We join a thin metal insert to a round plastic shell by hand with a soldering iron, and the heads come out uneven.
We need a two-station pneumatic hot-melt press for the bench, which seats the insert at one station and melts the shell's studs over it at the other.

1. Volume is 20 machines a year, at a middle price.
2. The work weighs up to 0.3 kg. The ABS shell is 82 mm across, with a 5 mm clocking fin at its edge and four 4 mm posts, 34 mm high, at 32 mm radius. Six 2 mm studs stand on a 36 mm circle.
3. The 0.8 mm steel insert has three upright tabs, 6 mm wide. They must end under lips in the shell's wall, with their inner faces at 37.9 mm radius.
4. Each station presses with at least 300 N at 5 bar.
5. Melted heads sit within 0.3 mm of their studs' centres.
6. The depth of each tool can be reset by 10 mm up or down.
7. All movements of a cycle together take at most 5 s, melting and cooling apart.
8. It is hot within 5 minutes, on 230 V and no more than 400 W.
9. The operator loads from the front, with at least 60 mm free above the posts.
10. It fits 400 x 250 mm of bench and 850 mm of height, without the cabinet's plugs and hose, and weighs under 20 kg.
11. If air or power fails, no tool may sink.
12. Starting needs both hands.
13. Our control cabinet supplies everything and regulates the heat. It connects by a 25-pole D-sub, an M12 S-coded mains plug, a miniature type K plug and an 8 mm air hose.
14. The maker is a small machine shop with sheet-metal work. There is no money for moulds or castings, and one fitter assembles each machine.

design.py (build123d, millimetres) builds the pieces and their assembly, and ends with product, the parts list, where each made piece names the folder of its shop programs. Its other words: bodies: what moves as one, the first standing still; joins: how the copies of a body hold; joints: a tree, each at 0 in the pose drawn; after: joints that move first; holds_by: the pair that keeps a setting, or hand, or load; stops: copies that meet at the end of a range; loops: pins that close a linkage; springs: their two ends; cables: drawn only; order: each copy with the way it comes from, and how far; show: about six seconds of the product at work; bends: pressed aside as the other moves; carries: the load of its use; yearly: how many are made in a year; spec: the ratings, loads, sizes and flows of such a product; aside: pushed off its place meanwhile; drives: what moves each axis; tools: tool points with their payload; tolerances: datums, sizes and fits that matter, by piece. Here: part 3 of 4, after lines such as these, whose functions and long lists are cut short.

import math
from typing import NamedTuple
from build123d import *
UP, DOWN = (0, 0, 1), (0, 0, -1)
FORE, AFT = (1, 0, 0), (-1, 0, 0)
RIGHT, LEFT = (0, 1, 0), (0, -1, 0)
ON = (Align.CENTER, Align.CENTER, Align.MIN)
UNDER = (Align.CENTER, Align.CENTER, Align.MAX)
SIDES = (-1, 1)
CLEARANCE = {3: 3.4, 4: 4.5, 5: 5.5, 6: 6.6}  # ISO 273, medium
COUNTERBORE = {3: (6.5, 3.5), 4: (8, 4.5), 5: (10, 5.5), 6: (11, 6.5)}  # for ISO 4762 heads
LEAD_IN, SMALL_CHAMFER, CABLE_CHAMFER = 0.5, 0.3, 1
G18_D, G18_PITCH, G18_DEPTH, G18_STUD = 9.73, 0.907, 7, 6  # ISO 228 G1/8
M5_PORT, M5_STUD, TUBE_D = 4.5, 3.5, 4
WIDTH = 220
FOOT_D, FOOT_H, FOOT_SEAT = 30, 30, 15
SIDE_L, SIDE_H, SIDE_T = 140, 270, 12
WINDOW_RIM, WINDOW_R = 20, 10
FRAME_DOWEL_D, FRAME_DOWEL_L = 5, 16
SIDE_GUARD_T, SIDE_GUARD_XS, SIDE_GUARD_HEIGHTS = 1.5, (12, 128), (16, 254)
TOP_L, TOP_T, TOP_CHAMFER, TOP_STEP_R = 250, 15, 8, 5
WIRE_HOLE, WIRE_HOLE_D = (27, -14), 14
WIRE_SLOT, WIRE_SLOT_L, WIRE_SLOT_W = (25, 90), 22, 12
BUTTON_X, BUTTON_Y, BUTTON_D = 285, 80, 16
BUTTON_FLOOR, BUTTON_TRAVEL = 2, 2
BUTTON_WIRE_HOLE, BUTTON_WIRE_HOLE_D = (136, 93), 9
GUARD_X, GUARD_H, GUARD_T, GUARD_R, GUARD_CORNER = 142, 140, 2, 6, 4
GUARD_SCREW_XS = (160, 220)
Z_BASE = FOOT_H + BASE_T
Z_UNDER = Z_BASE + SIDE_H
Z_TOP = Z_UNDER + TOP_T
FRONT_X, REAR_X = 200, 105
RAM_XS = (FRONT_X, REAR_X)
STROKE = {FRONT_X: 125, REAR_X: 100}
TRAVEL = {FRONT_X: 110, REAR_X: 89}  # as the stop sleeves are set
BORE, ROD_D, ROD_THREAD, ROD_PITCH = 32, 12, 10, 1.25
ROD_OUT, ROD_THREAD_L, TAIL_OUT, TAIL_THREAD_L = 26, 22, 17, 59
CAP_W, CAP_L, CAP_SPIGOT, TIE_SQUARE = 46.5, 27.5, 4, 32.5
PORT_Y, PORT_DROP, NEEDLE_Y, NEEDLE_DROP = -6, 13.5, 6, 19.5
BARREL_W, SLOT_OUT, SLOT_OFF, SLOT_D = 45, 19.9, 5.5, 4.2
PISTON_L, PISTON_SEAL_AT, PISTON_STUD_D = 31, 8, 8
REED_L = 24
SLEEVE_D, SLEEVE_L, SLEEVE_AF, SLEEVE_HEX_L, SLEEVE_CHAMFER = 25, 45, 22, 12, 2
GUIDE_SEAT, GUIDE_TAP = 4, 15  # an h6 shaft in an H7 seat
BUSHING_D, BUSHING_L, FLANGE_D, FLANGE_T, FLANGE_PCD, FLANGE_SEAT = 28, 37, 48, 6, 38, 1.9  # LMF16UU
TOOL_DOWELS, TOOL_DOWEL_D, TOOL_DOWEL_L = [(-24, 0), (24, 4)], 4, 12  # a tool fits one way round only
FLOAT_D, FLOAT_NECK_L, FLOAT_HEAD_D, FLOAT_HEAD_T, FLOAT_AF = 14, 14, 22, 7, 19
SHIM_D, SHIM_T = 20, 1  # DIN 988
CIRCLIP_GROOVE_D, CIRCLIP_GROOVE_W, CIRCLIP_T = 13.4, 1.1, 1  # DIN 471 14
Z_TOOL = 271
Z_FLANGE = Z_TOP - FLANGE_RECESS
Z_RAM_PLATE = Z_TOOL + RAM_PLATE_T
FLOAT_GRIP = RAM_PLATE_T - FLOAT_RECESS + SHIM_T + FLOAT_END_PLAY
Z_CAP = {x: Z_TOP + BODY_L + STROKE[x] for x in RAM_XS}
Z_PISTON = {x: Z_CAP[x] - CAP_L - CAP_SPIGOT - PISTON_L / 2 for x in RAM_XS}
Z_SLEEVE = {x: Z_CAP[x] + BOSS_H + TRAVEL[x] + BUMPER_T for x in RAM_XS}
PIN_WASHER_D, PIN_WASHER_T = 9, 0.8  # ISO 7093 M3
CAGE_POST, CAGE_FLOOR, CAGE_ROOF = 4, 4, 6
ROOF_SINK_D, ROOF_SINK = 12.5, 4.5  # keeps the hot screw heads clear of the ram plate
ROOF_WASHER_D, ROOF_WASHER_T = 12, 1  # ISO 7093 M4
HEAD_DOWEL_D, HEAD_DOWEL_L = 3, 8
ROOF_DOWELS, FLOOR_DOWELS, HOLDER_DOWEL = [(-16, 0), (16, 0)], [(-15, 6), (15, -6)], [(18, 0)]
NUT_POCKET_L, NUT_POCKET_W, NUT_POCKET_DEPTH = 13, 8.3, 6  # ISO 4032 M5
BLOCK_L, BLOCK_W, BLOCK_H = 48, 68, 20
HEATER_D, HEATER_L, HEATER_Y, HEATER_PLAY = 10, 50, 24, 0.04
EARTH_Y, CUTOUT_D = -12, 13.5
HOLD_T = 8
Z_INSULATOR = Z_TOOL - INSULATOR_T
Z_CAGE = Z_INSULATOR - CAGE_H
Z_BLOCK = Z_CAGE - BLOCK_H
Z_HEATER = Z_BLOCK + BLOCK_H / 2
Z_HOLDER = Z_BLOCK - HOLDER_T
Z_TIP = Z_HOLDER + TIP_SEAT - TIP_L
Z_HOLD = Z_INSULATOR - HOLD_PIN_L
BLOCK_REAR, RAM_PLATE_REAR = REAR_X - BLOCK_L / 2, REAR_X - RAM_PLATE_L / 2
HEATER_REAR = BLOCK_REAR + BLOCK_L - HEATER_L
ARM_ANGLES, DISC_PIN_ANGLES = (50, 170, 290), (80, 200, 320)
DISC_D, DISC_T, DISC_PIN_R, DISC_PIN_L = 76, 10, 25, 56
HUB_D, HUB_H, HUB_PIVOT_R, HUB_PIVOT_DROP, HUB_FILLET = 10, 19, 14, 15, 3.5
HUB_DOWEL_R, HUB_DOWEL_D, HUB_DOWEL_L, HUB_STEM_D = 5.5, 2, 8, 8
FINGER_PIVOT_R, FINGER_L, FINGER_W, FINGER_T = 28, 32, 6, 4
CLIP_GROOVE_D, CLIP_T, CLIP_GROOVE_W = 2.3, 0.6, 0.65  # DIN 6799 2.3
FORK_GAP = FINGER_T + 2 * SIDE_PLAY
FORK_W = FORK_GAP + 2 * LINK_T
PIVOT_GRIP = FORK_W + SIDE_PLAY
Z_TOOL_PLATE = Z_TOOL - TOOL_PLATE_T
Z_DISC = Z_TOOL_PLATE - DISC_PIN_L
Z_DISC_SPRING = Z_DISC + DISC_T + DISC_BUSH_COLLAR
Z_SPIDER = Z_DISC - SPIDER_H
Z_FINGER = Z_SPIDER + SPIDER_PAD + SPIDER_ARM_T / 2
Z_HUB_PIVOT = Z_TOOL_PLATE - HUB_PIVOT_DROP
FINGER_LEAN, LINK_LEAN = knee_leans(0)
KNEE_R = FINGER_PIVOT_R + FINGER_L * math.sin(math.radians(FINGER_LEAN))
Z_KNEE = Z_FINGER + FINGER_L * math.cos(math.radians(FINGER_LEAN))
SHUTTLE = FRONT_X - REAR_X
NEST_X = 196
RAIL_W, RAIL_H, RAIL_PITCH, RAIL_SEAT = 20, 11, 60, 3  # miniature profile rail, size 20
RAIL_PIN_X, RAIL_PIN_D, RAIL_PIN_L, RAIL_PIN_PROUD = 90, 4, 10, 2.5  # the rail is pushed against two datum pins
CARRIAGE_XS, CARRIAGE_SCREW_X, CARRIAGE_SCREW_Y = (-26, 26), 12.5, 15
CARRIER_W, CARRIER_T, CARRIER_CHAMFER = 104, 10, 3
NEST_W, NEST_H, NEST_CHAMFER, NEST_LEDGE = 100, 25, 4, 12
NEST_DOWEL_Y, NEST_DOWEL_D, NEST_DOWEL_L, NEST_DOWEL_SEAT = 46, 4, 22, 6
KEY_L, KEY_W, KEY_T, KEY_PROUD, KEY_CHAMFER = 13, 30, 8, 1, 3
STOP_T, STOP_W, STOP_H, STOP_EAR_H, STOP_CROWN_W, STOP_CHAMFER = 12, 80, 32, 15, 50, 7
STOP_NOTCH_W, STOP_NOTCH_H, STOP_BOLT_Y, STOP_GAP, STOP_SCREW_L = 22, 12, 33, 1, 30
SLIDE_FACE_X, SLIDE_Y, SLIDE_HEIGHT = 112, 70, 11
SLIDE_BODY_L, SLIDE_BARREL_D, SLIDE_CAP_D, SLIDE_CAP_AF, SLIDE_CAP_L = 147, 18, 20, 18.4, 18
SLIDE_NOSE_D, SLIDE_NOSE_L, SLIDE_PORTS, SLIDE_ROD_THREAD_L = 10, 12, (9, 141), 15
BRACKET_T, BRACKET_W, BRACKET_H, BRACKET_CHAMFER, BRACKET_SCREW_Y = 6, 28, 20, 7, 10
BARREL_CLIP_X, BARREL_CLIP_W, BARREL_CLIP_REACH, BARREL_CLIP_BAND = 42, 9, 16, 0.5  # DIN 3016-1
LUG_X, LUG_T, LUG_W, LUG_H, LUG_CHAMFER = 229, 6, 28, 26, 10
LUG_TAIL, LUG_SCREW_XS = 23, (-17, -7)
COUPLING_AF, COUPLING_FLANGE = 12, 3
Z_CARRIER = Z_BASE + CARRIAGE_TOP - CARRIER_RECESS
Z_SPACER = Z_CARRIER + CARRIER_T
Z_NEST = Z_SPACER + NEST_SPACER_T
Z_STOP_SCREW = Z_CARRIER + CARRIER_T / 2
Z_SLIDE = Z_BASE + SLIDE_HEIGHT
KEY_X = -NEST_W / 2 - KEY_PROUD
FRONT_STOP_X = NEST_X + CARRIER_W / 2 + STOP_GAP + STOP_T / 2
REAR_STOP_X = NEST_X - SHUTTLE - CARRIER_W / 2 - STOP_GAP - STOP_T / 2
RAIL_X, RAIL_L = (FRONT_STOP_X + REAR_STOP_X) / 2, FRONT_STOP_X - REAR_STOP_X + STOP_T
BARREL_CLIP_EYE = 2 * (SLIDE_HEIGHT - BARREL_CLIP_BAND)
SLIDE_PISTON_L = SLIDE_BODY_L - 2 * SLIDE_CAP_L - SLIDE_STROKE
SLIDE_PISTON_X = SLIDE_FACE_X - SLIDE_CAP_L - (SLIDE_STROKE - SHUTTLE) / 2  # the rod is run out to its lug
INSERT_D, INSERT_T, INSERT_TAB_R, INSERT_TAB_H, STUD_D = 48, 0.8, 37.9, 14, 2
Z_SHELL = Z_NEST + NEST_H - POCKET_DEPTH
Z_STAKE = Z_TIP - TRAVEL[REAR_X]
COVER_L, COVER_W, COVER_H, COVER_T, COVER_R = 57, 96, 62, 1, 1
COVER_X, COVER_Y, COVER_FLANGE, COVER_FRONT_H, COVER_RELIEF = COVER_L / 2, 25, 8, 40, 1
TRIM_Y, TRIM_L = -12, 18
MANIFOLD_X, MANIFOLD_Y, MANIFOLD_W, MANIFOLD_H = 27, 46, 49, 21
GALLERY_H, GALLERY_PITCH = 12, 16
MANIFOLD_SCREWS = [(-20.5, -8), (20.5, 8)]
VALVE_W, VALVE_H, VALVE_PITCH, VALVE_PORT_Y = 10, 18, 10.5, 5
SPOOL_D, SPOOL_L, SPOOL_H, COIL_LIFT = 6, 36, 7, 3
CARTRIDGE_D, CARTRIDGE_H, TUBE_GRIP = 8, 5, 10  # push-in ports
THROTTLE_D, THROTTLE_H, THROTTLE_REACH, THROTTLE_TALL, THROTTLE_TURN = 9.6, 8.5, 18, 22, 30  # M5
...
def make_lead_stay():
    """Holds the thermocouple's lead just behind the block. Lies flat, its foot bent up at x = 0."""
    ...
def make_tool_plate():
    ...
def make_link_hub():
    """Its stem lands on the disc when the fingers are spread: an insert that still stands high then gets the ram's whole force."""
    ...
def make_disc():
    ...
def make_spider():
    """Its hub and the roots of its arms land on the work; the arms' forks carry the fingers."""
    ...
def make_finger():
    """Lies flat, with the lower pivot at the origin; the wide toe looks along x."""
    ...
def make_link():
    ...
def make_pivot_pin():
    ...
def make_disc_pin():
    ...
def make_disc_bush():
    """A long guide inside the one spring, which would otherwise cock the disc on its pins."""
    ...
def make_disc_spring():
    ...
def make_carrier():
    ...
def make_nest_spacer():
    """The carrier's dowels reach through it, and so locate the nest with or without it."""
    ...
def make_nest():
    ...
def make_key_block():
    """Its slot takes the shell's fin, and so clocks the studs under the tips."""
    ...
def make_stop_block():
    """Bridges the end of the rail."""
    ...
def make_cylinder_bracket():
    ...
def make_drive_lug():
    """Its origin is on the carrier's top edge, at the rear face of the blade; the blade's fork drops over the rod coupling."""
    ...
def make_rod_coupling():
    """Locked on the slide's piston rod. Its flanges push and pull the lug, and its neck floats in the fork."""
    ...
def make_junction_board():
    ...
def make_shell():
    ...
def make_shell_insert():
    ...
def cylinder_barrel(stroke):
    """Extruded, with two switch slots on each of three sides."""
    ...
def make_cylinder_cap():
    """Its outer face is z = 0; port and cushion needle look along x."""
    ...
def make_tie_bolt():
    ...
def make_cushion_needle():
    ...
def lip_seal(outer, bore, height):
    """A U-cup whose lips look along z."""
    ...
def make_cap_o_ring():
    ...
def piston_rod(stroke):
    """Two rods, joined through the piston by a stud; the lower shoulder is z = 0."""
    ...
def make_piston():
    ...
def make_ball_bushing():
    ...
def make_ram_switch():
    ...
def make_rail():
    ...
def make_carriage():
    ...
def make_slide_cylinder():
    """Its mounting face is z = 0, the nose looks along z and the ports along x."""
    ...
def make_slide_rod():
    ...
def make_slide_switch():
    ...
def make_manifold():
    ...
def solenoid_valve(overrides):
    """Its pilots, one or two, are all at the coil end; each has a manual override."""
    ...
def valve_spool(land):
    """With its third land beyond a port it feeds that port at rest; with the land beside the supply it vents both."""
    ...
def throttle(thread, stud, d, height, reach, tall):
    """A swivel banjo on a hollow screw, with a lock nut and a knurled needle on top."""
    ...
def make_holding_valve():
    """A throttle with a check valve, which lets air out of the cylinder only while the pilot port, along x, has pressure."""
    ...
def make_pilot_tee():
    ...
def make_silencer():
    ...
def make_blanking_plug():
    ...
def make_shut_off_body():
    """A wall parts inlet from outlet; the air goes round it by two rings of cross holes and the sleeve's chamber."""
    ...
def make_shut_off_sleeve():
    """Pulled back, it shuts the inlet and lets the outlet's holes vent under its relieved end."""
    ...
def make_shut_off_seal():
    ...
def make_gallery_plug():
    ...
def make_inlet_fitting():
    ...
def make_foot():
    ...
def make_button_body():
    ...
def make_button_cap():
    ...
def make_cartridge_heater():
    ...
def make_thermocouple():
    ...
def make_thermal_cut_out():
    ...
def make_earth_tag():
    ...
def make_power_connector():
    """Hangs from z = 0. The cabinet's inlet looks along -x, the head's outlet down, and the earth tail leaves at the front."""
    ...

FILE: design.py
def make_head_plug():
    """Threaded nose, knurled nut, and a body with a bend relief that is moulded on the flex."""
    with BuildPart() as plug:
        turned((0, -MAINS_NOSE_L), (MAINS_THREAD / 2, -MAINS_NOSE_L), (MAINS_THREAD / 2, 0), (8, 0), (8, 10), (7, 10), (7, 28), (4, MAINS_PLUG_L),
               (FLEX_D / 2, MAINS_PLUG_L), (FLEX_D / 2, 28), (0, 28))
    return plug.part


def cable_gland(thread, stud, af, height, lead_d):
    with BuildPart() as gland:
        Cylinder(thread / 2, height - 1, align=ON)
        Cylinder(thread / 2, stud, align=UNDER)
        hexagon(af, 0, 3)
        hexagon(af, 5, height - 10)
        turned((0, height - 5), (af / 2 - 0.2, height - 5), (af / 2 - 0.2, height - 2), (af / 2 - 2, height), (0, height))
        Hole(lead_d / 2)
    return gland.part


def make_terminal_strip():
    with BuildPart() as strip:
        Box(STRIP_L, STRIP_W, STRIP_H, align=ON)
        cut_holes(Holes("wires", "drill", 2.5, STRIP_W, LEFT, [(x, STRIP_W / 2, STRIP_WIRE_H) for x in STRIP_WAYS]),
                  Holes("clamp screws", "drill", 3.5, 3, DOWN, [(x, s * 4, STRIP_H) for x in STRIP_WAYS for s in SIDES]),
                  Holes("fixing", "drill", STRIP_HOLE, STRIP_H, UP, level(CENTRE, 0)))
    return strip.part


def mini_blades(y, play, mode):
    """The narrow and the wide blade of a miniature thermocouple plug, in the part that is being built."""
    for s, width in zip(SIDES, (2.4, 3.2)):
        with Locations((s * MINI_PITCH / 2, y, MINI_T / 2)):
            Box(width + play, 20 + 5 * play, 0.8 + play, mode=mode)


def make_thermocouple_socket():
    """Lies on z = 0 and takes a plug at each end."""
    with BuildPart() as socket:
        Box(MINI_W, MINI_SOCKET_L, MINI_T, align=ON)
        for s in SIDES:
            mini_blades(s * MINI_SOCKET_L / 2, 0.1, Mode.SUBTRACT)
        cut_holes(Holes("screw", "drill", CLEARANCE[3], MINI_T, DOWN, level(CENTRE, MINI_T), counterbore=(COUNTERBORE[3][0], MINI_T - MINI_SEAT)))
    return socket.part


def make_thermocouple_plug():
    with BuildPart() as plug:
        Box(MINI_W, MINI_PLUG_L, MINI_T, align=(Align.CENTER, Align.MAX, Align.MIN))
        chamfer(plug.edges().filter_by(Axis.Z).group_by(Axis.Y)[0], 4)
        mini_blades(0, 0, Mode.ADD)
        cut_holes(Holes("lead", "drill", PROBE_LEAD_D, 6, RIGHT, [(0, -MINI_PLUG_L, MINI_T / 2)]))
    return plug.part


def make_dsub():
    """Stands on z = 0, with its flange on the board's edge at x = 0; the shell looks along -x."""
    face = Plane((0, 0, DSUB_H / 2), x_dir=LEFT, z_dir=AFT)
    with BuildPart() as connector:
        Box(2 * DSUB_EAR_INSET, DSUB_W, DSUB_H, align=(Align.MIN, Align.CENTER, Align.MIN))
        with Locations(*[(DSUB_EAR_INSET, s * DSUB_EARS / 2) for s in SIDES]):
            Cylinder(BOARD_HOLE / 2 - 0.05, 3, align=UNDER)  # board locks
        with BuildSketch(face) as shell:
            Trapezoid(40.6, 9.2, 80, rotation=180)
            fillet(shell.vertices(), 2.8)
            add(offset(shell.sketch_local, -0.4, mode=Mode.PRIVATE), mode=Mode.SUBTRACT)
            for row, count in ((1, 13), (-1, 12)):
                with Locations((0, row * DSUB_ROWS / 2)), GridLocations(DSUB_PITCH, 0, count, 1):
                    Circle(0.5)
            with GridLocations(DSUB_EARS, 0, 2, 1):
                RegularPolygon(2.4, 6, major_radius=False)
                Circle(1.2, mode=Mode.SUBTRACT)
        extrude(amount=6)
    return connector.part


def lead_plug(poles):
    """Its nose goes into the socket along -z, the key rib on the -y side."""
    with BuildPart() as plug:
        Box(poles * PLUG_PITCH + 0.4, 4.1, PLUG_NOSE_L, align=UNDER)
        chamfer(plug.edges().group_by(Axis.Z)[0], SMALL_CHAMFER)
        Box(poles * PLUG_PITCH + 1.8, 4.5, PLUG_HEAD_L, align=ON)
        Box(1, 2.9, PLUG_HEAD_L, align=(Align.CENTER, Align.MAX, Align.MIN))
    return plug.part


def adhesive_clip(room):
    """Its back is y = 0; leads are pushed in through the slit."""
    with BuildPart() as clip:
        with BuildSketch():
            with Locations((0, -room / 2 - 1)):
                RectangleRounded(room + 2, room + 2, 1.5)
                RectangleRounded(room, room, 0.5, mode=Mode.SUBTRACT)
                Rectangle(room / 6, room, align=(Align.CENTER, Align.MAX), mode=Mode.SUBTRACT)
        extrude(amount=4, both=True)
    return clip.part


def p_clip(d, wall, width, reach, screw):
    """Stands on z = 0 with its eye along x; the screw is off to the side, along y."""
    with BuildPart() as clip:
        with BuildSketch(Plane.YZ):
            Rectangle(reach + width / 2, 2 * wall, align=(Align.MIN, Align.MIN))
            with Locations((0, d / 2 + wall)):
                Circle(d / 2 + wall)
                Circle(d / 2, mode=Mode.SUBTRACT)
        extrude(amount=width / 2, both=True)
        cut_holes(Holes("screw", "drill", CLEARANCE[screw], 2 * wall, UP, [(0, reach, 0)]))
    return clip.part


def make_edge_trim():
    """Keeps the air tubes off the cut edge of the valve cover's front wall."""
    with BuildPart() as trim:
        with Locations((0, 0, -1)):
            Box(COVER_T + 2, TRIM_L, 5, align=ON)
        fillet(trim.edges().filter_by(Axis.Y).group_by(Axis.Z)[0], 1)
        Box(COVER_T, TRIM_L, 4, align=ON, mode=Mode.SUBTRACT)
    return trim.part


# ================================================================ bought: fasteners
def shank(d, length):
    turned((0, -length), (0.4 * d, -length), (d / 2, 0.1 * d - length), (d / 2, 0), (0, 0))


def cap_screw(d, length):
    """ISO 4762."""
    head, key = {2.5: (4.5, 2), 3: (5.5, 2.5), 4: (7, 3), 5: (8.5, 4), 6: (10, 5)}[d]
    with BuildPart() as screw:
        Cylinder(head / 2, d, align=ON)
        chamfer(screw.edges().sort_by(Axis.Z)[-1], d / 10)
        shank(d, length)
        hexagon(key, 0.45 * d, d, mode=Mode.SUBTRACT)
    return screw.part


def button_screw(d, length):
    """ISO 7380."""
    head, height, key = {3: (5.7, 1.65, 2), 4: (7.6, 2.2, 2.5), 6: (10.5, 3.3, 4)}[d]
    with BuildPart() as screw:
        with BuildSketch(Plane.XZ):
            with BuildLine():
                Polyline((0.62 * key, height), (0, height), (0, 0), (head / 2, 0), (head / 2, 0.15 * height))
                RadiusArc((head / 2, 0.15 * height), (0.62 * key, height), -0.6 * head)
            make_face()
        revolve(axis=Axis.Z)
        shank(d, length)
        hexagon(key, 0.4 * height, height, mode=Mode.SUBTRACT)
    return screw.part


def countersunk_screw(d, length, key):
    """ISO 10642."""
    with BuildPart() as screw:
        turned((0, -0.62 * d), (d / 2, -0.62 * d), (1.12 * d, 0), (0, 0))
        shank(d, length)
        hexagon(key, -0.44 * d, d, mode=Mode.SUBTRACT)
    return screw.part


def set_screw(d, length):
    """ISO 4026."""
    with BuildPart() as screw:
        shank(d, length)
        hexagon(d / 2, -d / 2, d, mode=Mode.SUBTRACT)
    return screw.part


def nut(d, af, height):
    with BuildPart() as piece:
        hexagon(af, 0, height)
        turned((d / 2, 0), (0.49 * af, 0), (0.6 * af, 0.06 * af), (0.6 * af, height - 0.06 * af), (0.49 * af, height), (d / 2, height),
               mode=Mode.INTERSECT)
    return piece.part


def dowel(d, length):
    """ISO 2338."""
    with BuildPart() as pin:
        Cylinder(d / 2, length, align=ON)
        chamfer(pin.edges().filter_by(GeomType.CIRCLE), d / 10)
    return pin.part


def make_circlip():
    r = CIRCLIP_GROOVE_D / 2
    with BuildPart() as clip:
        with BuildSketch():
            with Locations((-0.5, 0)):
                Circle(r + 1.6)
            with Locations(*[(r + 1.5, s * 2.4) for s in SIDES]):
                Circle(1.8)
                Circle(0.85, mode=Mode.SUBTRACT)
            Circle(r, mode=Mode.SUBTRACT)
            Rectangle(2 * r, 1.4, align=(Align.MIN, Align.CENTER), mode=Mode.SUBTRACT)
        extrude(amount=CIRCLIP_T)
    return clip.part


def make_e_clip():
    with BuildPart() as clip:
        with BuildSketch():
            Circle(3)
            Circle(CLIP_GROOVE_D / 2, mode=Mode.SUBTRACT)
            Rectangle(3, 1.94, align=(Align.MAX, Align.CENTER), mode=Mode.SUBTRACT)
        extrude(amount=CLIP_T)
    return clip.part


# ================================================================ places
def places(points, way=UP):
    return [facing(point, way) for point in points]


def arm_place(angle, radius, z):
    """On an arm of the seating tool: x outward, y up, z along the pivots."""
    return Pos(FRONT_X, 0) * Rot(Z=angle) * Pos(radius, 0, z) * Rot(X=90)


Z_BOARD = Z_UNDER - SPACER_H
CAPS = [place for x in RAM_XS for place in (facing((x, 0, Z_TOP), DOWN), facing((x, 0, Z_CAP[x]), UP))]
PISTONS = [Pos(x, 0, Z_PISTON[x]) for x in RAM_XS]
SLEEVES = [Pos(x, 0, Z_SLEEVE[x]) for x in RAM_XS]
RAM_SWITCHES = [(x + s * SLOT_OFF, SLOT_OUT, Z_PISTON[x] - drop) for x in RAM_XS for s, drop in ((1, 0), (-1, TRAVEL[x]))]
SLIDE_SWITCH_XS = [SLIDE_PISTON_X - SLIDE_PISTON_L / 2 - back for back in (0, SHUTTLE)]
STOPS = [Pos(FRONT_STOP_X, 0, Z_BASE), Pos(REAR_STOP_X, 0, Z_BASE) * Rot(Z=180)]
PIVOT_CIRCLES = ((HUB_PIVOT_R, Z_HUB_PIVOT), (KNEE_R, Z_KNEE), (FINGER_PIVOT_R, Z_FINGER))
PIVOTS = [arm_place(a, r, z) * Rot(X=180) * Pos(Z=-FORK_W / 2) for r, z in PIVOT_CIRCLES for a in ARM_ANGLES]
INLET = facing((INLET_X, MANIFOLD_Y, Z_GALLERY), AFT)
RAM_THROTTLES = [facing((x + CAP_W / 2, PORT_Y, Z_CAP[x] - PORT_DROP), FORE) for x in RAM_XS]
HOLDING_VALVES = [facing((x + CAP_W / 2, -PORT_Y, Z_TOP + PORT_DROP), FORE) * Rot(Z=90) for x in RAM_XS]
PILOT_TEES = [Pos((p * Pos(PILOT_H, -PILOT_OFF, RAM_THROTTLE_H)).position) * Rot(Z=90 + TEE_TURN) for p in HOLDING_VALVES]
SLIDE_THROTTLES = [Pos(SLIDE_FACE_X - x, SLIDE_Y, Z_SLIDE + SLIDE_CAP_AF / 2) * Rot(Z=90 + THROTTLE_TURN) for x in SLIDE_PORTS]
EARTH_POINTS = [facing((BLOCK_REAR, EARTH_Y, Z_HEATER), AFT) * Rot(Z=180), facing((*EARTH_STUD, Z_UNDER), DOWN) * Rot(Z=90),
                facing((RAM_PLATE_REAR, RAM_EARTH_Y, Z_RAM_EDGE), AFT)]
EARTH_TAGS = [*[p * Pos(Z=EARTH_WASHER_T) for p in EARTH_POINTS], EARTH_POINTS[2] * Pos(Z=EARTH_WASHER_T + TAG_T) * Rot(Z=-90)]
TERMINAL_BOX = Pos(*TERM, Z_TERM)
STRIP = TERMINAL_BOX * Pos(0, STRIP_Y, TERM_FLOOR)
TERM_SCREWS = [TERMINAL_BOX * facing((TERM_L / 2 - TERM_WALL, s * TERM_SCREW_Y, TERM_SCREW_H), AFT) for s in SIDES]
LEAD_GLANDS = [TERMINAL_BOX * p for p in places(TERM_REAR_GLANDS, AFT) + places(TERM_END_GLANDS, RIGHT)]
FLEX_ENTRY = TERMINAL_BOX * facing((*FLEX_GLAND_AT, 0), DOWN)
HEAD_PLUG = facing((CONNECTOR_X + OUTLET_X, CONNECTOR_Y, Z_UNDER - CONNECTOR_H), DOWN)
LEAD_CLAMPS = [facing((RAM_PLATE_REAR - STAY_REACH, STAY_Y, Z_HEATER), LEFT), facing((PROBE_X, WIDTH / 2 - SIDE_T, PROBE_CLAMP_Z), LEFT) * Rot(Z=-90)]
PROBE_SOCKET = facing((PROBE_X, WIDTH / 2 - SIDE_T, PROBE_SOCKET_Z), LEFT)
BARREL_CLIP = Pos(BARREL_CLIP_X, SLIDE_Y, Z_BASE)
CABLE_CLIPS = [*[Pos(CLIP_X, WIDTH / 2 - SIDE_T, z) for z in CLIP_ZS], *[Pos(CLIP_X, y, Z_UNDER) * Rot(X=90) for y in CLIP_YS]]
BOARD_REAR, BOARD_FRONT, Z_SOCKET = BOARD_X - BOARD_L / 2, BOARD_X + BOARD_L / 2, Z_BOARD - BOARD_T - PLUG_RISE

SOCKETS = [*[facing((BOARD_REAR, y, Z_SOCKET), AFT) * Rot(Z=180) for y in VALVE_SOCKET_YS + RAM_SOCKET_YS],
           *[facing((BOARD_FRONT, y, Z_SOCKET), FORE) for y in SLIDE_SOCKET_YS + BUTTON_SOCKET_YS]]
HEAD_DOWELS = level(HOLDER_DOWEL, Z_BLOCK, REAR) + level(FLOOR_DOWELS, Z_CAGE, REAR) + level(ROOF_DOWELS, Z_INSULATOR, REAR)
PIN_FEET = level(DISC_PINS, Z_DISC, FRONT) + level(HOLD_PINS, Z_HOLD, REAR)

if __name__ == "__main__":
    side_plate, ram_plate, guide_rod, floating_bush = make_side_plate(), make_ram_plate(), make_guide_rod(), make_floating_bush()
    stop_sleeve, bumper, stop_block, staking_tip = make_stop_sleeve(), make_bumper(), make_stop_block(), make_staking_tip()
    hold_down_pin, hold_down_spring, disc_pin = make_hold_down_pin(), make_hold_down_spring(), make_disc_pin()
    finger, link, pivot_pin, e_clip = make_finger(), make_link(), make_pivot_pin(), make_e_clip()
    cylinder_cap, tie_bolt, cushion_needle, cap_o_ring = make_cylinder_cap(), make_tie_bolt(), make_cushion_needle(), make_cap_o_ring()
    rod_bush, rod_seal, cushion_seal = tube(14, ROD_D + 0.06, 15), lip_seal(20, ROD_D, 6), lip_seal(23, 16, 4)
    piston, piston_seal, wear_ring, magnet = make_piston(), lip_seal(BORE, 24, 4), tube(BORE - 0.06, 29, 8), tube(29, 22, 5)
    ball_bushing, carriage, ram_switch, slide_switch = make_ball_bushing(), make_carriage(), make_ram_switch(), make_slide_switch()
    valve, spool, silencer, holding_valve, pilot_tee = solenoid_valve(1), valve_spool(10), make_silencer(), make_holding_valve(), make_pilot_tee()
    slide_throttle = throttle(5, M5_STUD, THROTTLE_D, THROTTLE_H, THROTTLE_REACH, THROTTLE_TALL)
    ram_throttle = throttle(G18_D, G18_STUD, RAM_THROTTLE_D, RAM_THROTTLE_H, RAM_THROTTLE_REACH, RAM_THROTTLE_TALL)
    lead_gland, lead_clamp = cable_gland(LEAD_GLAND, 6, 11, LEAD_GLAND_H, HEATER_LEAD_D), p_clip(PROBE_LEAD_D, LEAD_CLAMP_WALL, LEAD_CLAMP_W, LEAD_CLAMP_REACH, 3)
    foot, side_guard, button_body, button_cap = make_foot(), make_side_guard(), make_button_body(), make_button_cap()
    cable_clip, circlip, shim = adhesive_clip(13), make_circlip(), tube(SHIM_D, FLOAT_D + 0.1, SHIM_T)
    clip_liner = tube(BARREL_CLIP_EYE, SLIDE_BARREL_D, BARREL_CLIP_W)
    earth_washer, button_m4x8, full_nut_m5 = tube(8, 4.3, EARTH_WASHER_T), button_screw(4, 8), nut(5, 8, 4.7)
    heater, earth_tag, spacer = make_cartridge_heater(), make_earth_tag(), tube(6, BOARD_HOLE, SPACER_H)
    shut_off_seal, gallery_plug, two_pole_plug, three_pole_plug = make_shut_off_seal(), make_gallery_plug(), lead_plug(2), lead_plug(3)
    m6x25, m6x20, m6x16 = (cap_screw(6, n) for n in (25, 20, 16))
    m5x25, m5x20, m5x12 = (cap_screw(5, n) for n in (25, 20, 12))
    m4x16, m4x12, m4x10, m4x8 = (cap_screw(4, n) for n in (16, 12, 10, 8))
    m3x30, m3x16, m3x12, m3x10 = (cap_screw(3, n) for n in (30, 16, 12, 10))
    button_m6, button_m4, button_m3 = button_screw(6, 30), button_screw(4, 10), button_screw(3, 6)
    nest_screw, stop_screw, heater_screw = countersunk_screw(5, 30, 3), set_screw(6, STOP_SCREW_L), set_screw(4, 5)
    nut_m16, nut_m10, nut_m6, nut_m5 = nut(BUTTON_D, 19, 3), nut(10, 16, 5), nut(6, 10, 3), nut(5, 8, 2.5)
    washer_m5, pin_washer = tube(10, 5.3, 1), tube(PIN_WASHER_D, 3.2, PIN_WASHER_T)
    roof_washer, button_m4x12 = tube(ROOF_WASHER_D, 4.3, ROOF_WASHER_T), button_screw(4, 12)
    tool_dowel, head_dowel, rail_pin = dowel(TOOL_DOWEL_D, TOOL_DOWEL_L), dowel(HEAD_DOWEL_D, HEAD_DOWEL_L), dowel(RAIL_PIN_D, RAIL_PIN_L)
    frame_dowel, nest_dowel = dowel(FRAME_DOWEL_D, FRAME_DOWEL_L), dowel(NEST_DOWEL_D, NEST_DOWEL_L)

    assembly = Compound(children=[
        Pos(Z=FOOT_H) * make_base_plate(),  # Base plate-1
        *[Pos(x, y) * foot for x, y in FEET],  # Foot
        *[p * m6x25 for p in places(level(FEET, FOOT_SEAT), DOWN)],  # Foot screw
        *[Pos(SIDE_L / 2, 0, Z_BASE) * Rot(Z=turn) * Pos(-SIDE_L / 2, WIDTH / 2) * Rot(X=90) * side_plate for turn in (180, 0)],  # Side plate
        *[p * frame_dowel for z in (Z_BASE, Z_UNDER) for p in places(level(SIDE_DOWELS, z - FRAME_DOWEL_L / 2))],  # Frame dowel
        *[p * m5x20 for p in places(level(SIDE_SCREWS, FOOT_H + COUNTERBORE[5][1]), DOWN)],  # Sill screw
        Pos(Z=Z_UNDER) * make_top_plate(),  # Top plate-1
        *[p * button_m6 for p in places(level(SIDE_SCREWS, Z_UNDER - WINDOW_RIM), DOWN)],  # Lintel screw
        Pos(GUARD_X, 0, Z_TOP) * make_guard(),  # Guard-1
        *[facing((x, s * WIDTH / 2, Z_TOP - TOP_T / 2), (0, s, 0)) * button_m4 for s in SIDES for x in GUARD_SCREW_XS],  # Guard screw
        *[Pos(SIDE_L / 2, 0, Z_BASE) * Rot(Z=turn) * Pos(-SIDE_L / 2, WIDTH / 2 + SIDE_GUARD_T) * Rot(X=90) * side_guard for turn in (180, 0)],  # Side guard
        *[facing((x, s * (WIDTH / 2 + SIDE_GUARD_T), Z_BASE + z), (0, s, 0)) * button_m4
          for s in SIDES for x in SIDE_GUARD_XS for z in SIDE_GUARD_HEIGHTS],  # Side guard screw

        Pos(FRONT_X, 0, Z_TOP + CAP_L) * cylinder_barrel(STROKE[FRONT_X]),  # Front barrel-1
        Pos(REAR_X, 0, Z_TOP + CAP_L) * cylinder_barrel(STROKE[REAR_X]),  # Rear barrel-1
        *[p * cylinder_cap for p in CAPS],  # Cylinder cap
        *[p * Pos(x, y) * tie_bolt for p in CAPS for x, y in TIES],  # Tie bolt
        *[p * facing((CAP_W / 2, NEEDLE_Y, -NEEDLE_DROP), FORE) * cushion_needle for p in CAPS],  # Cushion needle
        *[p * Pos(Z=-6) * rod_bush for p in CAPS],  # Rod bush
        *[p * facing((0, 0, 18), DOWN) * rod_seal for p in CAPS],  # Rod seal
        *[p * facing((0, 0, -26), DOWN) * cushion_seal for p in CAPS],  # Cushion seal
        *[p * Pos(Z=-CAP_L - CAP_SPIGOT / 2) * cap_o_ring for p in CAPS],  # Cap O-ring
        Pos(FRONT_X, 0, Z_TOP - ROD_OUT) * piston_rod(STROKE[FRONT_X]),  # Front piston rod-1
        Pos(REAR_X, 0, Z_TOP - ROD_OUT) * piston_rod(STROKE[REAR_X]),  # Rear piston rod-1
        *[p * piston for p in PISTONS],  # Piston
        *[p * facing((0, 0, s * PISTON_SEAL_AT), (0, 0, s)) * piston_seal for p in PISTONS for s in SIDES],  # Piston seal
        *[p * Pos(Z=-4) * wear_ring for p in PISTONS],  # Wear ring
        *[p * Pos(Z=-2.5) * magnet for p in PISTONS],  # Piston magnet
        *[p * m6x20 for p in places(level(CYLINDER_SCREWS, Z_UNDER + COUNTERBORE[6][1]), DOWN)],  # Cylinder screw
        *[p * ram_throttle for p in RAM_THROTTLES],  # Ram throttle
        *[p * holding_valve for p in HOLDING_VALVES],  # Holding valve
        *[p * pilot_tee for p in PILOT_TEES],  # Pilot tee
        *[Pos(point) * ram_switch for point in RAM_SWITCHES],  # Ram reed switch
        *[p * stop_sleeve for p in SLEEVES],  # Stop sleeve
        *[p * bumper for p in SLEEVES],  # Bumper
        *[p * Pos(Z=SLEEVE_L) * nut_m10 for p in SLEEVES],  # Sleeve lock nut

        *[p * ball_bushing for p in places(level(GUIDES, Z_FLANGE))],  # Ball bushing
        *[p * m4x12 for p in places(level(FLANGE_SCREWS, Z_FLANGE + FLANGE_SEAT))],  # Flange screw
        *[p * guide_rod for p in places(level(GUIDES, Z_RAM_PLATE - GUIDE_SEAT))],  # Guide rod
        *[p * m6x16 for p in places(level(GUIDES, Z_TOOL + COUNTERBORE[6][1]), DOWN)],  # Guide rod screw
        *[p * ram_plate for p in places(level(RAMS, Z_TOOL))],  # Ram plate
        *[p * floating_bush for p in places(level(RAMS, Z_RAM_PLATE))],  # Floating bush
        *[p * shim for p in places(level(RAMS, Z_RAM_PLATE - FLOAT_GRIP))],  # Shim
        *[p * circlip for p in places(level(RAMS, Z_RAM_PLATE - FLOAT_GRIP), DOWN)],  # Circlip
        *[p * nut_m10 for p in places(level(RAMS, Z_RAM_PLATE + FLOAT_HEAD_T))],  # Rod nut
        *[p * tool_dowel for ram_at in RAMS for p in places(level(TOOL_DOWELS, Z_TOOL - TOOL_DOWEL_L / 2, ram_at))],  # Tool dowel

        Pos(FRONT_X, 0, Z_TOOL_PLATE) * make_tool_plate(),  # Tool plate-1
        *[p * m5x20 for p in places(level(TOOL_SCREWS, Z_RAM_PLATE, FRONT))],  # Tool plate screw
        Pos(FRONT_X, 0, Z_TOOL_PLATE - HUB_H) * make_link_hub(),  # Link hub-1
        Pos(FRONT_X, 0, Z_TOOL - COUNTERBORE[4][1]) * m4x10,  # Hub screw-1
        *[p * dowel(HUB_DOWEL_D, HUB_DOWEL_L) for p in places(level(HUB_DOWELS, Z_TOOL_PLATE - HUB_DOWEL_L / 2, FRONT))],  # Hub dowel
        *[p * disc_pin for p in places(level(DISC_PINS, Z_DISC, FRONT))],  # Disc pin
        *[p * make_disc_spring() for p in places(level(DISC_PINS[:1], Z_DISC_SPRING, FRONT))],  # Disc spring
        *[p * make_disc_bush() for p in places(level(DISC_PINS[:1], Z_DISC, FRONT))],  # Disc bush
        Pos(FRONT_X, 0, Z_DISC) * make_disc(),  # Disc-1
        Pos(FRONT_X, 0, Z_SPIDER) * make_spider(),  # Spider-1
        *[p * m3x12 for p in places(level(SPIDER_SCREWS, Z_DISC + DISC_T - COUNTERBORE[3][1], FRONT))],  # Spider screw
        *[arm_place(a, FINGER_PIVOT_R, Z_FINGER) * Rot(Z=-FINGER_LEAN) * finger for a in ARM_ANGLES],  # Finger
        *[arm_place(a, KNEE_R, Z_KNEE) * Rot(Z=LINK_LEAN) * Rot(Y=turn) * Pos(Z=FORK_GAP / 2) * link for a in ARM_ANGLES for turn in (0, 180)],  # Link
        *[p * pivot_pin for p in PIVOTS],  # Pivot pin
        *[p * Pos(Z=PIVOT_GRIP) * e_clip for p in PIVOTS],  # E-clip

        Pos(REAR_X, 0, Z_INSULATOR) * make_insulator(),  # Insulator-1
        *[p * washer_m5 for p in places(level(TOOL_SCREWS, Z_RAM_PLATE, REAR))],  # Insulator washer
        *[p * m5x25 for p in places(level(TOOL_SCREWS, Z_RAM_PLATE + 1, REAR))],  # Insulator screw
        *[p * full_nut_m5 for p in places(level(TOOL_SCREWS, Z_INSULATOR + NUT_POCKET_DEPTH, REAR), DOWN)],  # Insulator nut
        Pos(REAR_X, 0, Z_CAGE) * make_heat_cage(),  # Heat cage-1
        *[p * Pos(Z=-HEAD_DOWEL_L / 2) * head_dowel for p in places(HEAD_DOWELS)],  # Head dowel
        *[p * roof_washer for p in places(level(ROOF_SCREWS, Z_TOOL - ROOF_SINK, REAR))],  # Cage roof washer
        *[p * button_m4x12 for p in places(level(ROOF_SCREWS, Z_TOOL - ROOF_SINK + ROOF_WASHER_T, REAR))],  # Cage roof screw
        *[p * m4x10 for p in places(level(FLOOR_SCREWS, Z_CAGE + CAGE_FLOOR, REAR))],  # Cage floor screw
        Pos(REAR_X, 0, Z_BLOCK) * make_heater_block(),  # Heater block-1
        *[facing((HEATER_REAR, s * HEATER_Y, Z_HEATER), AFT) * heater for s in SIDES],  # Cartridge heater
        *[facing((REAR_X, s * (BLOCK_W - HEATER_PLAY) / 2, Z_HEATER), (0, s, 0)) * heater_screw for s in SIDES],  # Heater set screw
        facing((BLOCK_REAR, 0, Z_HEATER), AFT) * make_thermocouple(),  # Thermocouple-1
        Pos(REAR_X, 0, Z_CAGE) * make_thermal_cut_out(),  # Thermal cut-out-1
        Pos(REAR_X, 0, Z_HOLDER) * make_tip_holder(),  # Tip holder-1
        *[p * m4x16 for p in places(level(HOLDER_SCREWS, Z_HOLDER + COUNTERBORE[4][1], REAR), DOWN)],  # Tip holder screw
        *[p * staking_tip for p in places(level(TIPS, Z_TIP, REAR))],  # Staking tip
        *[p * hold_down_pin for p in places(level(HOLD_PINS, Z_HOLD, REAR))],  # Hold-down pin
        *[p * hold_down_spring for p in places(level(SPRUNG_PINS, Z_HOLD + HOLD_T, REAR))],  # Hold-down spring
        Pos(REAR_X, 0, Z_HOLD) * make_hold_down_plate(),  # Hold-down plate-1
        *[Pos(x, y, Z_TOOL - COUNTERBORE[3][1]) * m3x10 for x, y, _ in PIN_FEET],  # Pin top screw
        *[p * pin_washer for p in places(PIN_FEET, DOWN)],  # Pin washer
        *[p * Pos(Z=PIN_WASHER_T) * button_m3 for p in places(PIN_FEET, DOWN)],  # Pin end screw

        Pos(RAIL_X, 0, Z_BASE) * make_rail(),  # Rail-1
        *[p * rail_pin for p in places(level(RAIL_PINS, Z_BASE + RAIL_PIN_PROUD), DOWN)],  # Rail pin
        *[p * m5x12 for p in places(level(RAIL_SCREWS, Z_BASE + RAIL_SEAT, (RAIL_X, 0)))],  # Rail screw
        *[Pos(NEST_X + x, 0, Z_BASE) * carriage for x in CARRIAGE_XS],  # Carriage
        Pos(NEST_X, 0, Z_CARRIER) * make_carrier(),  # Carrier-1
        *[p * m4x8 for p in places(level(CARRIAGE_SCREWS, Z_SPACER - COUNTERBORE[4][1], NEST))],  # Carriage screw
        Pos(NEST_X, 0, Z_SPACER) * make_nest_spacer(),  # Nest spacer-1
        Pos(NEST_X, 0, Z_NEST) * make_nest(),  # Nest-1
        *[p * nest_dowel for p in places(level(NEST_DOWELS, Z_SPACER - NEST_DOWEL_SEAT, NEST))],  # Nest dowel
        *[p * nest_screw for p in places(level(NEST_SCREWS, Z_NEST + NEST_LEDGE, NEST))],  # Nest screw
        Pos(NEST_X + KEY_X, 0, Z_NEST + NEST_H) * make_key_block(),  # Key block-1
        *[p * m3x12 for p in places(level(KEY_SCREWS, Z_NEST + NEST_H + KEY_T - COUNTERBORE[3][1], (NEST_X + KEY_X, 0)))],  # Key block screw
        Pos(FRONT_X, 0, Z_SHELL) * make_shell(),  # Shell-1
        Pos(FRONT_X, 0, Z_STAKE - INSERT_T) * make_shell_insert(),  # Shell insert-1
        *[p * stop_block for p in STOPS],  # Stop block
        *[p * m5x25 for p in places(level(STOP_BOLTS, Z_BASE + STOP_EAR_H))],  # Stop block screw
        *[p * facing((STOP_SCREW_L - STOP_T / 2 - STOP_GAP, 0, Z_STOP_SCREW - Z_BASE), FORE) * stop_screw for p in STOPS],  # Stop screw
        *[p * facing((STOP_T / 2, 0, Z_STOP_SCREW - Z_BASE), FORE) * nut_m6 for p in STOPS],  # Stop lock nut
        Pos(SLIDE_FACE_X, SLIDE_Y, Z_BASE) * make_cylinder_bracket(),  # Cylinder bracket-1
        *[p * m3x16 for p in places(level(BRACKET_SCREWS, FOOT_H + COUNTERBORE[3][1]), DOWN)],  # Bracket screw
        facing((SLIDE_FACE_X, SLIDE_Y, Z_SLIDE), FORE) * Rot(Z=90) * make_slide_cylinder(),  # Slide cylinder-1
        facing((SLIDE_PISTON_X, SLIDE_Y, Z_SLIDE), FORE) * make_slide_rod(),  # Slide piston rod-1
        facing((SLIDE_FACE_X + BRACKET_T, SLIDE_Y, Z_SLIDE), FORE) * nut_m10,  # Nose nut-1
        BARREL_CLIP * p_clip(BARREL_CLIP_EYE, BARREL_CLIP_BAND, BARREL_CLIP_W, BARREL_CLIP_REACH, 4),  # Barrel clip-1
        BARREL_CLIP * facing((-BARREL_CLIP_W / 2, 0, SLIDE_HEIGHT), FORE) * clip_liner,  # Barrel clip liner-1
        BARREL_CLIP * Pos(0, BARREL_CLIP_REACH, 2 * BARREL_CLIP_BAND) * button_m4x8,  # Barrel clip screw-1
        Pos(LUG_X, CARRIER_W / 2, Z_SPACER) * make_drive_lug(),  # Drive lug-1
        *[facing((LUG_X + x, CARRIER_W / 2 + LUG_T, Z_STOP_SCREW), RIGHT) * m4x16 for x in LUG_SCREW_XS],  # Lug screw
        facing((LUG_X - COUPLING_FLANGE, SLIDE_Y, Z_SLIDE), FORE) * Rot(Z=90) * make_rod_coupling(),  # Rod coupling-1
        facing((LUG_X - COUPLING_FLANGE, SLIDE_Y, Z_SLIDE), AFT) * nut_m5,  # Lug nut-1
        *[p * slide_throttle for p in SLIDE_THROTTLES],  # Throttle
        *[facing((x, SLIDE_Y, Z_SLIDE), FORE) * slide_switch for x in SLIDE_SWITCH_XS],  # Slide reed switch

        Pos(MANIFOLD_X, MANIFOLD_Y, Z_TOP) * make_manifold(),  # Manifold-1
        *[p * m3x30 for p in places(level(MANIFOLD_SCREWS, Z_VALVE, (MANIFOLD_X, MANIFOLD_Y)))],  # Manifold screw
        Pos(VALVE_XS[0], MANIFOLD_Y, Z_VALVE) * solenoid_valve(2),  # Slide valve-1
        facing((VALVE_XS[0], MANIFOLD_Y, Z_VALVE + SPOOL_H), RIGHT) * valve_spool(2.5),  # Slide valve spool-1
        *[Pos(x, MANIFOLD_Y, Z_VALVE) * valve for x in VALVE_XS[1:]],  # Solenoid valve
        *[facing((x, MANIFOLD_Y, Z_VALVE + SPOOL_H), RIGHT) * spool for x in VALVE_XS[1:]],  # Valve spool
        *[facing((INLET_X + MANIFOLD_W, MANIFOLD_Y + s * GALLERY_PITCH, Z_GALLERY), FORE) * silencer for s in SIDES],  # Silencer
        facing((INLET_X + MANIFOLD_W, MANIFOLD_Y, Z_GALLERY), FORE) * make_blanking_plug(),  # Blanking plug-1
        INLET * make_shut_off_body(),  # Shut-off body-1
        INLET * Pos(Z=SHUT_OFF_MID) * make_shut_off_sleeve(),  # Shut-off sleeve-1
        *[INLET * Pos(Z=SHUT_OFF_MID + s * SHUT_OFF_SEAL_OFF) * shut_off_seal for s in SIDES],  # Shut-off O-ring
        *[facing((INLET_X, MANIFOLD_Y + s * GALLERY_PITCH, Z_GALLERY), AFT) * gallery_plug for s in SIDES],  # Gallery plug
        INLET * Pos(Z=SHUT_OFF_BODY_L) * make_inlet_fitting(),  # Inlet fitting-1
        Pos(COVER_X, COVER_Y, Z_TOP) * make_valve_cover(),  # Valve cover-1
        *[p * button_m3 for p in places(level(COVER_SCREWS, Z_TOP + COVER_T, (COVER_X, COVER_Y)))],  # Cover screw
        Pos(COVER_L - COVER_T / 2, TRIM_Y, Z_TOP + COVER_H - COVER_FRONT_H) * make_edge_trim(),  # Edge trim-1

        *[p * button_body for p in places(level(BUTTONS, Z_BASE))],  # Start button
        *[p * button_cap for p in places(level(BUTTONS, Z_BASE + BUTTON_FLOOR + BUTTON_TRAVEL))],  # Button cap
        *[p * nut_m16 for p in places(level(BUTTONS, FOOT_H), DOWN)],  # Button nut
        facing((BOARD_X, BOARD_Y, Z_BOARD), DOWN) * make_junction_board(),  # Junction board-1
        facing((BOARD_REAR, DSUB_Y, Z_BOARD - BOARD_T), DOWN) * make_dsub(),  # Control connector-1
        *[p * two_pole_plug for p in SOCKETS[1:-2]],  # Two-pole plug
        *[p * three_pole_plug for p in SOCKETS[:1] + SOCKETS[-2:]],  # Three-pole plug
        *[p * spacer for p in places(level(BOARD_SCREWS, Z_BOARD, (BOARD_X, BOARD_Y)))],  # Board spacer
        *[p * m3x12 for p in places(level(BOARD_SCREWS, Z_BOARD - BOARD_T, (BOARD_X, BOARD_Y)), DOWN)],  # Board screw
        Pos(CONNECTOR_X, CONNECTOR_Y, Z_UNDER) * make_power_connector(),  # Power connector-1
        *[p * m3x10 for p in places(level(CONNECTOR_SCREWS, Z_UNDER - CONNECTOR_FOOT_T, (CONNECTOR_X, CONNECTOR_Y)), DOWN)],  # Connector screw
        *[p * earth_washer for p in EARTH_POINTS + TERM_SCREWS],  # Earth washer
        *[p * earth_tag for p in EARTH_TAGS],  # Earth tag
        *[EARTH_TAGS[k] * Pos(Z=TAG_T) * button_m4x8 for k in (0, 1, 3)],  # Earth screw
        TERMINAL_BOX * make_terminal_box(),  # Terminal box-1
        *[p * Pos(Z=EARTH_WASHER_T) * button_m4x12 for p in TERM_SCREWS],  # Terminal box screw
        STRIP * make_terminal_strip(),  # Terminal strip-1
        STRIP * Pos(Z=STRIP_H) * cap_screw(STRIP_SCREW, 20),  # Terminal strip screw-1
        TERMINAL_BOX * Pos(Z=TERM_H) * make_terminal_lid(),  # Terminal lid-1
        *[TERMINAL_BOX * p * button_m3 for p in places(level(LID_SCREWS, TERM_H + LID_T))],  # Lid screw
        *[p * lead_gland for p in LEAD_GLANDS],  # Lead gland
        FLEX_ENTRY * cable_gland(FLEX_GLAND, 8, 15, FLEX_GLAND_H, FLEX_D),  # Flex gland-1

        HEAD_PLUG * make_head_plug(),  # Head plug-1
        facing((RAM_PLATE_REAR, STAY_Y, Z_RAM_EDGE), RIGHT) * make_lead_stay(),  # Lead stay-1
        *[facing((RAM_PLATE_REAR - STAY_T, STAY_Y + y, Z_RAM_EDGE), AFT) * m3x10 for y in STAY_SCREWS],  # Stay screw
        *[p * lead_clamp for p in LEAD_CLAMPS],  # Lead clamp
        *[p * Pos(0, LEAD_CLAMP_REACH, 2 * LEAD_CLAMP_WALL) * button_m3 for p in LEAD_CLAMPS],  # Lead clamp screw
        PROBE_SOCKET * make_thermocouple_socket(),  # Thermocouple socket-1
        PROBE_SOCKET * Pos(Z=MINI_SEAT) * m3x12,  # Socket screw-1
        PROBE_SOCKET * Pos(Y=-MINI_SOCKET_L / 2) * make_thermocouple_plug(),  # Thermocouple plug-1
        *[p * cable_clip for p in CABLE_CLIPS],  # Cable clip
        Pos(*BUTTON_CLIP, FOOT_H) * Rot(Z=90) * Rot(X=90) * adhesive_clip(6),  # Lead clip-1
    ])


# ================================================================ tubes and leads
def cable(name, d, finish, corners, body="frame"):
    """A fixed run through corners, each rounded to a little over three diameters."""
    corners = [Vector(c) for c in corners]
    ways = [(b - a).normalized() for a, b in zip(corners, corners[1:])]
    points = [(corners[0], ways[0])]
    for corner, before, after in zip(corners[1:], ways, ways[1:]):
        back = 3.05 * d * math.tan(math.radians(before.get_angle(after)) / 2)
        points += [(corner - before * back, before), (corner + after * back, after)]
    points.append((corners[-1], ways[-1]))
    return {"name": name, "d": d, "finish": finish, "through": [[body, list(p), list(way)] for p, way in points]}


def loop(name, d, finish, riding, standing):
    """Hangs free between a grip on the rear ram and one on the frame, through pairs of point and way."""
    return {"name": name, "d": d, "finish": finish,
            "through": [[body, list(p), list(Vector(way).normalized())] for body, run in (("rear ram", riding), ("frame", standing)) for p, way in run]}


def at(place, x=0, y=0, z=0):
    return tuple((place * Pos(x, y, z)).position)


TUBE, LEAD, RED_SLEEVE, EARTH_LEAD = "#8f96a8 plastic", "#3a3a40 plastic", "#b01820 plastic", "#9aa820 plastic"
SIGNAL_D, COIL_LEAD_D = 2.4, 1.6
DROP_YS = (WIRE_HOLE[1] + 3, WIRE_HOLE[1] - 2.5)  # where the tubes come down behind the coils
RAM_TURN_XS, RAM_LANE_YS, Z_LOW_LANE, Z_LEAD_LANE = (76.5, 72), (33.5, 42.5), Z_TOP + 8.5, Z_TOP + 36.5
COLUMN_TUBE_XS, COLUMN_LEAD_XS = [CLIP_X + 2.3 * s for s in SIDES], [CLIP_X + 2.8 * k for k in (-1.5, -0.5, 0.5, 1.5)]
THROTTLE_RUN = COLUMN_TUBE_XS[0] - SLIDE_FACE_X + SLIDE_PORTS[0]
COLUMN_TUBE_Y, COLUMN_LEAD_Y = SLIDE_Y + THROTTLE_RUN * math.tan(math.radians(THROTTLE_TURN)), BUTTON_WIRE_HOLE[1]
Z_VALVE_PORT, Z_TUBE_LOW, Z_TUBE_RUN = Z_VALVE + VALVE_H + CARTRIDGE_H, Z_UNDER - 16, Z_UNDER - 12
Z_FLEX_LOOP = 140
REAR_PLUG_X, FRONT_PLUG_X = BOARD_REAR - PLUG_HEAD_L, BOARD_FRONT + PLUG_HEAD_L


def from_valve(valve, port, drop_y, z):
    """Port 0 sends a cylinder to its work, port 1 brings it home; port 1's tube passes beside port 0's under the cover's roof."""
    x, y, roof = VALVE_XS[valve], MANIFOLD_Y + SIDES[port] * VALVE_PORT_Y, Z_VALVE_PORT + 3.1 * TUBE_D
    lane_x = x - port * VALVE_PITCH / 2
    return [(x, y, Z_VALVE_PORT), (x, y, roof)] + [(lane_x, y - 16, roof)] * port + [(lane_x, drop_y, roof), (lane_x, drop_y, z)]


def ram_tube(k, port):
    """Out under the cover's front wall, and along the right side of the cylinders to the pilot tee or the holding valve."""
    drop_y, z, turn_x, lane_y = DROP_YS[1 - port], Z_TOP + 14 + 4.3 * k, RAM_TURN_XS[port], RAM_LANE_YS[port]
    mouth = at(HOLDING_VALVES[k], y=-HOLDING_REACH, z=RAM_THROTTLE_H) if port else at(PILOT_TEES[k], y=-TEE_REACH, z=TEE_H)
    run = from_valve(k + 1, port, drop_y, z) + [(turn_x, drop_y, z)]
    if RAM_XS[k] == FRONT_X:
        run += [(turn_x, lane_y, Z_LOW_LANE), (FRONT_X - 40, lane_y, Z_LOW_LANE), (FRONT_X - 5, lane_y, mouth[2])]
    else:
        run += [(turn_x, lane_y, mouth[2])]
    return run + [(mouth[0] - (0 if port else lane_y - mouth[1]), lane_y, mouth[2]), mouth]


def riser(k):
    """From the pilot tee to the throttle in the upper cap."""
    low, high = Vector(at(PILOT_TEES[k], z=TEE_TALL)), Vector(at(RAM_THROTTLES[k], y=-RAM_THROTTLE_REACH, z=RAM_THROTTLE_H))
    return [low, low + (0, 0, 20), high - (0, 0, 20), high]


def slide_tube(port):
    """Through the top plate, across under it, and down the right front column."""
    y, x, hole_x, lane_y = DROP_YS[port], COLUMN_TUBE_XS[port], WIRE_HOLE[0] - 2, DROP_YS[port] - 7
    mouth = at(SLIDE_THROTTLES[port], y=-THROTTLE_REACH, z=THROTTLE_H)
    run = from_valve(0, port, y, Z_TOP + 23) + [(hole_x, y, Z_TOP + 5), (hole_x, y, Z_TUBE_LOW), (BOARD_X, y, Z_TUBE_LOW),
                                                (BOARD_FRONT, lane_y, Z_TUBE_RUN), (x, lane_y, Z_TUBE_RUN), (x, COLUMN_TUBE_Y, Z_TUBE_RUN)]
    if port == 1:
        run += [(x, COLUMN_TUBE_Y, Z_BASE + 3), (BARREL_CLIP_X + 35, COLUMN_TUBE_Y, Z_BASE + 3), (BARREL_CLIP_X - 20, COLUMN_TUBE_Y, mouth[2])]
    return run + [(SLIDE_FACE_X - SLIDE_PORTS[port] + THROTTLE_RUN, COLUMN_TUBE_Y, mouth[2]), mouth]


def coil_lead(k):
    x, y, z = WIRE_HOLE[0] + 3.5, WIRE_HOLE[1] + 3 * (1 - k), Z_TOP + 6 + 2 * k
    return [(VALVE_XS[k], MANIFOLD_Y - 38, Z_VALVE + COIL_LIFT), (VALVE_XS[k], MANIFOLD_Y - 38, z), (x, y, z), (x, y, Z_SOCKET),
            (REAR_PLUG_X - 3.5, VALVE_SOCKET_YS[k], Z_SOCKET), (REAR_PLUG_X, VALVE_SOCKET_YS[k], Z_SOCKET)]


def ram_switch_lead(k):
    """Down the barrel's slot, round the valve cover, and through the slot in the top plate."""
    (x, y, z), lane = RAM_SWITCHES[k], 3 - k
    lane_z, slot_x, slot_y, socket_y = Z_LEAD_LANE + 2.8 * lane, WIRE_SLOT[0] + 3 - 3 * lane, WIRE_SLOT[1], RAM_SOCKET_YS[k]
    run = [(x, y, z - REED_L / 2), (x, y, lane_z), (x, 41, lane_z), (70, 41, lane_z), (70, slot_y, lane_z - 26), (slot_x, slot_y, lane_z - 26),
           (slot_x, slot_y, Z_SOCKET)]
    return run + [(slot_x, socket_y, Z_SOCKET)] * (lane > 0) + [(REAR_PLUG_X, socket_y, Z_SOCKET)]


def up_the_column(k, z):
    x, socket_y = COLUMN_LEAD_XS[k], (SLIDE_SOCKET_YS + BUTTON_SOCKET_YS)[k]
    return [(x, COLUMN_LEAD_Y, z), (x, COLUMN_LEAD_Y, Z_SOCKET), (x, socket_y, Z_SOCKET), (FRONT_PLUG_X, socket_y, Z_SOCKET)]


def button_lead(k):
    s, (x, y), z = SIDES[k], BUTTON_CLIP, FOOT_H - 4
    return [(BUTTON_X, s * (BUTTON_Y - 5.3), Z_BASE - 27), (BUTTON_X, s * 45, z), (x + 25, y + 1.5 * s, z), (x - 25, y + 1.5 * s, z),
            (COLUMN_LEAD_XS[2 + k], 55 + s, z - 6)] + up_the_column(2 + k, z - 6)


def tag_end(k, beyond=0):
    return at(EARTH_TAGS[k], 0, TAG_L + beyond, TAG_RISE)


def heater_to_strip(k):
    return [at(LEAD_GLANDS[k], z=28), at(LEAD_GLANDS[k], z=-13), at(STRIP, STRIP_WAYS[1], SIDES[k] * STRIP_W / 2, STRIP_H + HEATER_LEAD_D / 2)]


def end_to_strip(k, way):
    """From the ram's middle plane through a gland in the box's end wall, and on into one way of the strip."""
    return [at(LEAD_GLANDS[k], z=-TERM_Y - TERM_W / 2), at(LEAD_GLANDS[k], z=-9),
            *[at(STRIP, STRIP_WAYS[way], STRIP_W / 2 + y, STRIP_WIRE_H) for y in (3, 0)]]


SWITCH_Y = SLIDE_Y + SLIDE_BARREL_D / 2 + 2.5
Z_CUTOUT_LEAD = Z_CAGE + CUTOUT_LEAD_H
CLAMP_EYES = [at(p, z=PROBE_LEAD_D / 2 + LEAD_CLAMP_WALL) for p in LEAD_CLAMPS]
FLEX_SPAN = Vector(at(HEAD_PLUG)[:2]) - Vector(at(FLEX_ENTRY)[:2])
FLEX_BOTTOM = Vector(*at(FLEX_ENTRY)[:2], Z_FLEX_LOOP) + FLEX_SPAN / 2
TAIL_END = (CONNECTOR_X + CONNECTOR_L / 2, CONNECTOR_Y + TAIL_Y, Z_UNDER - TAIL_DROP)
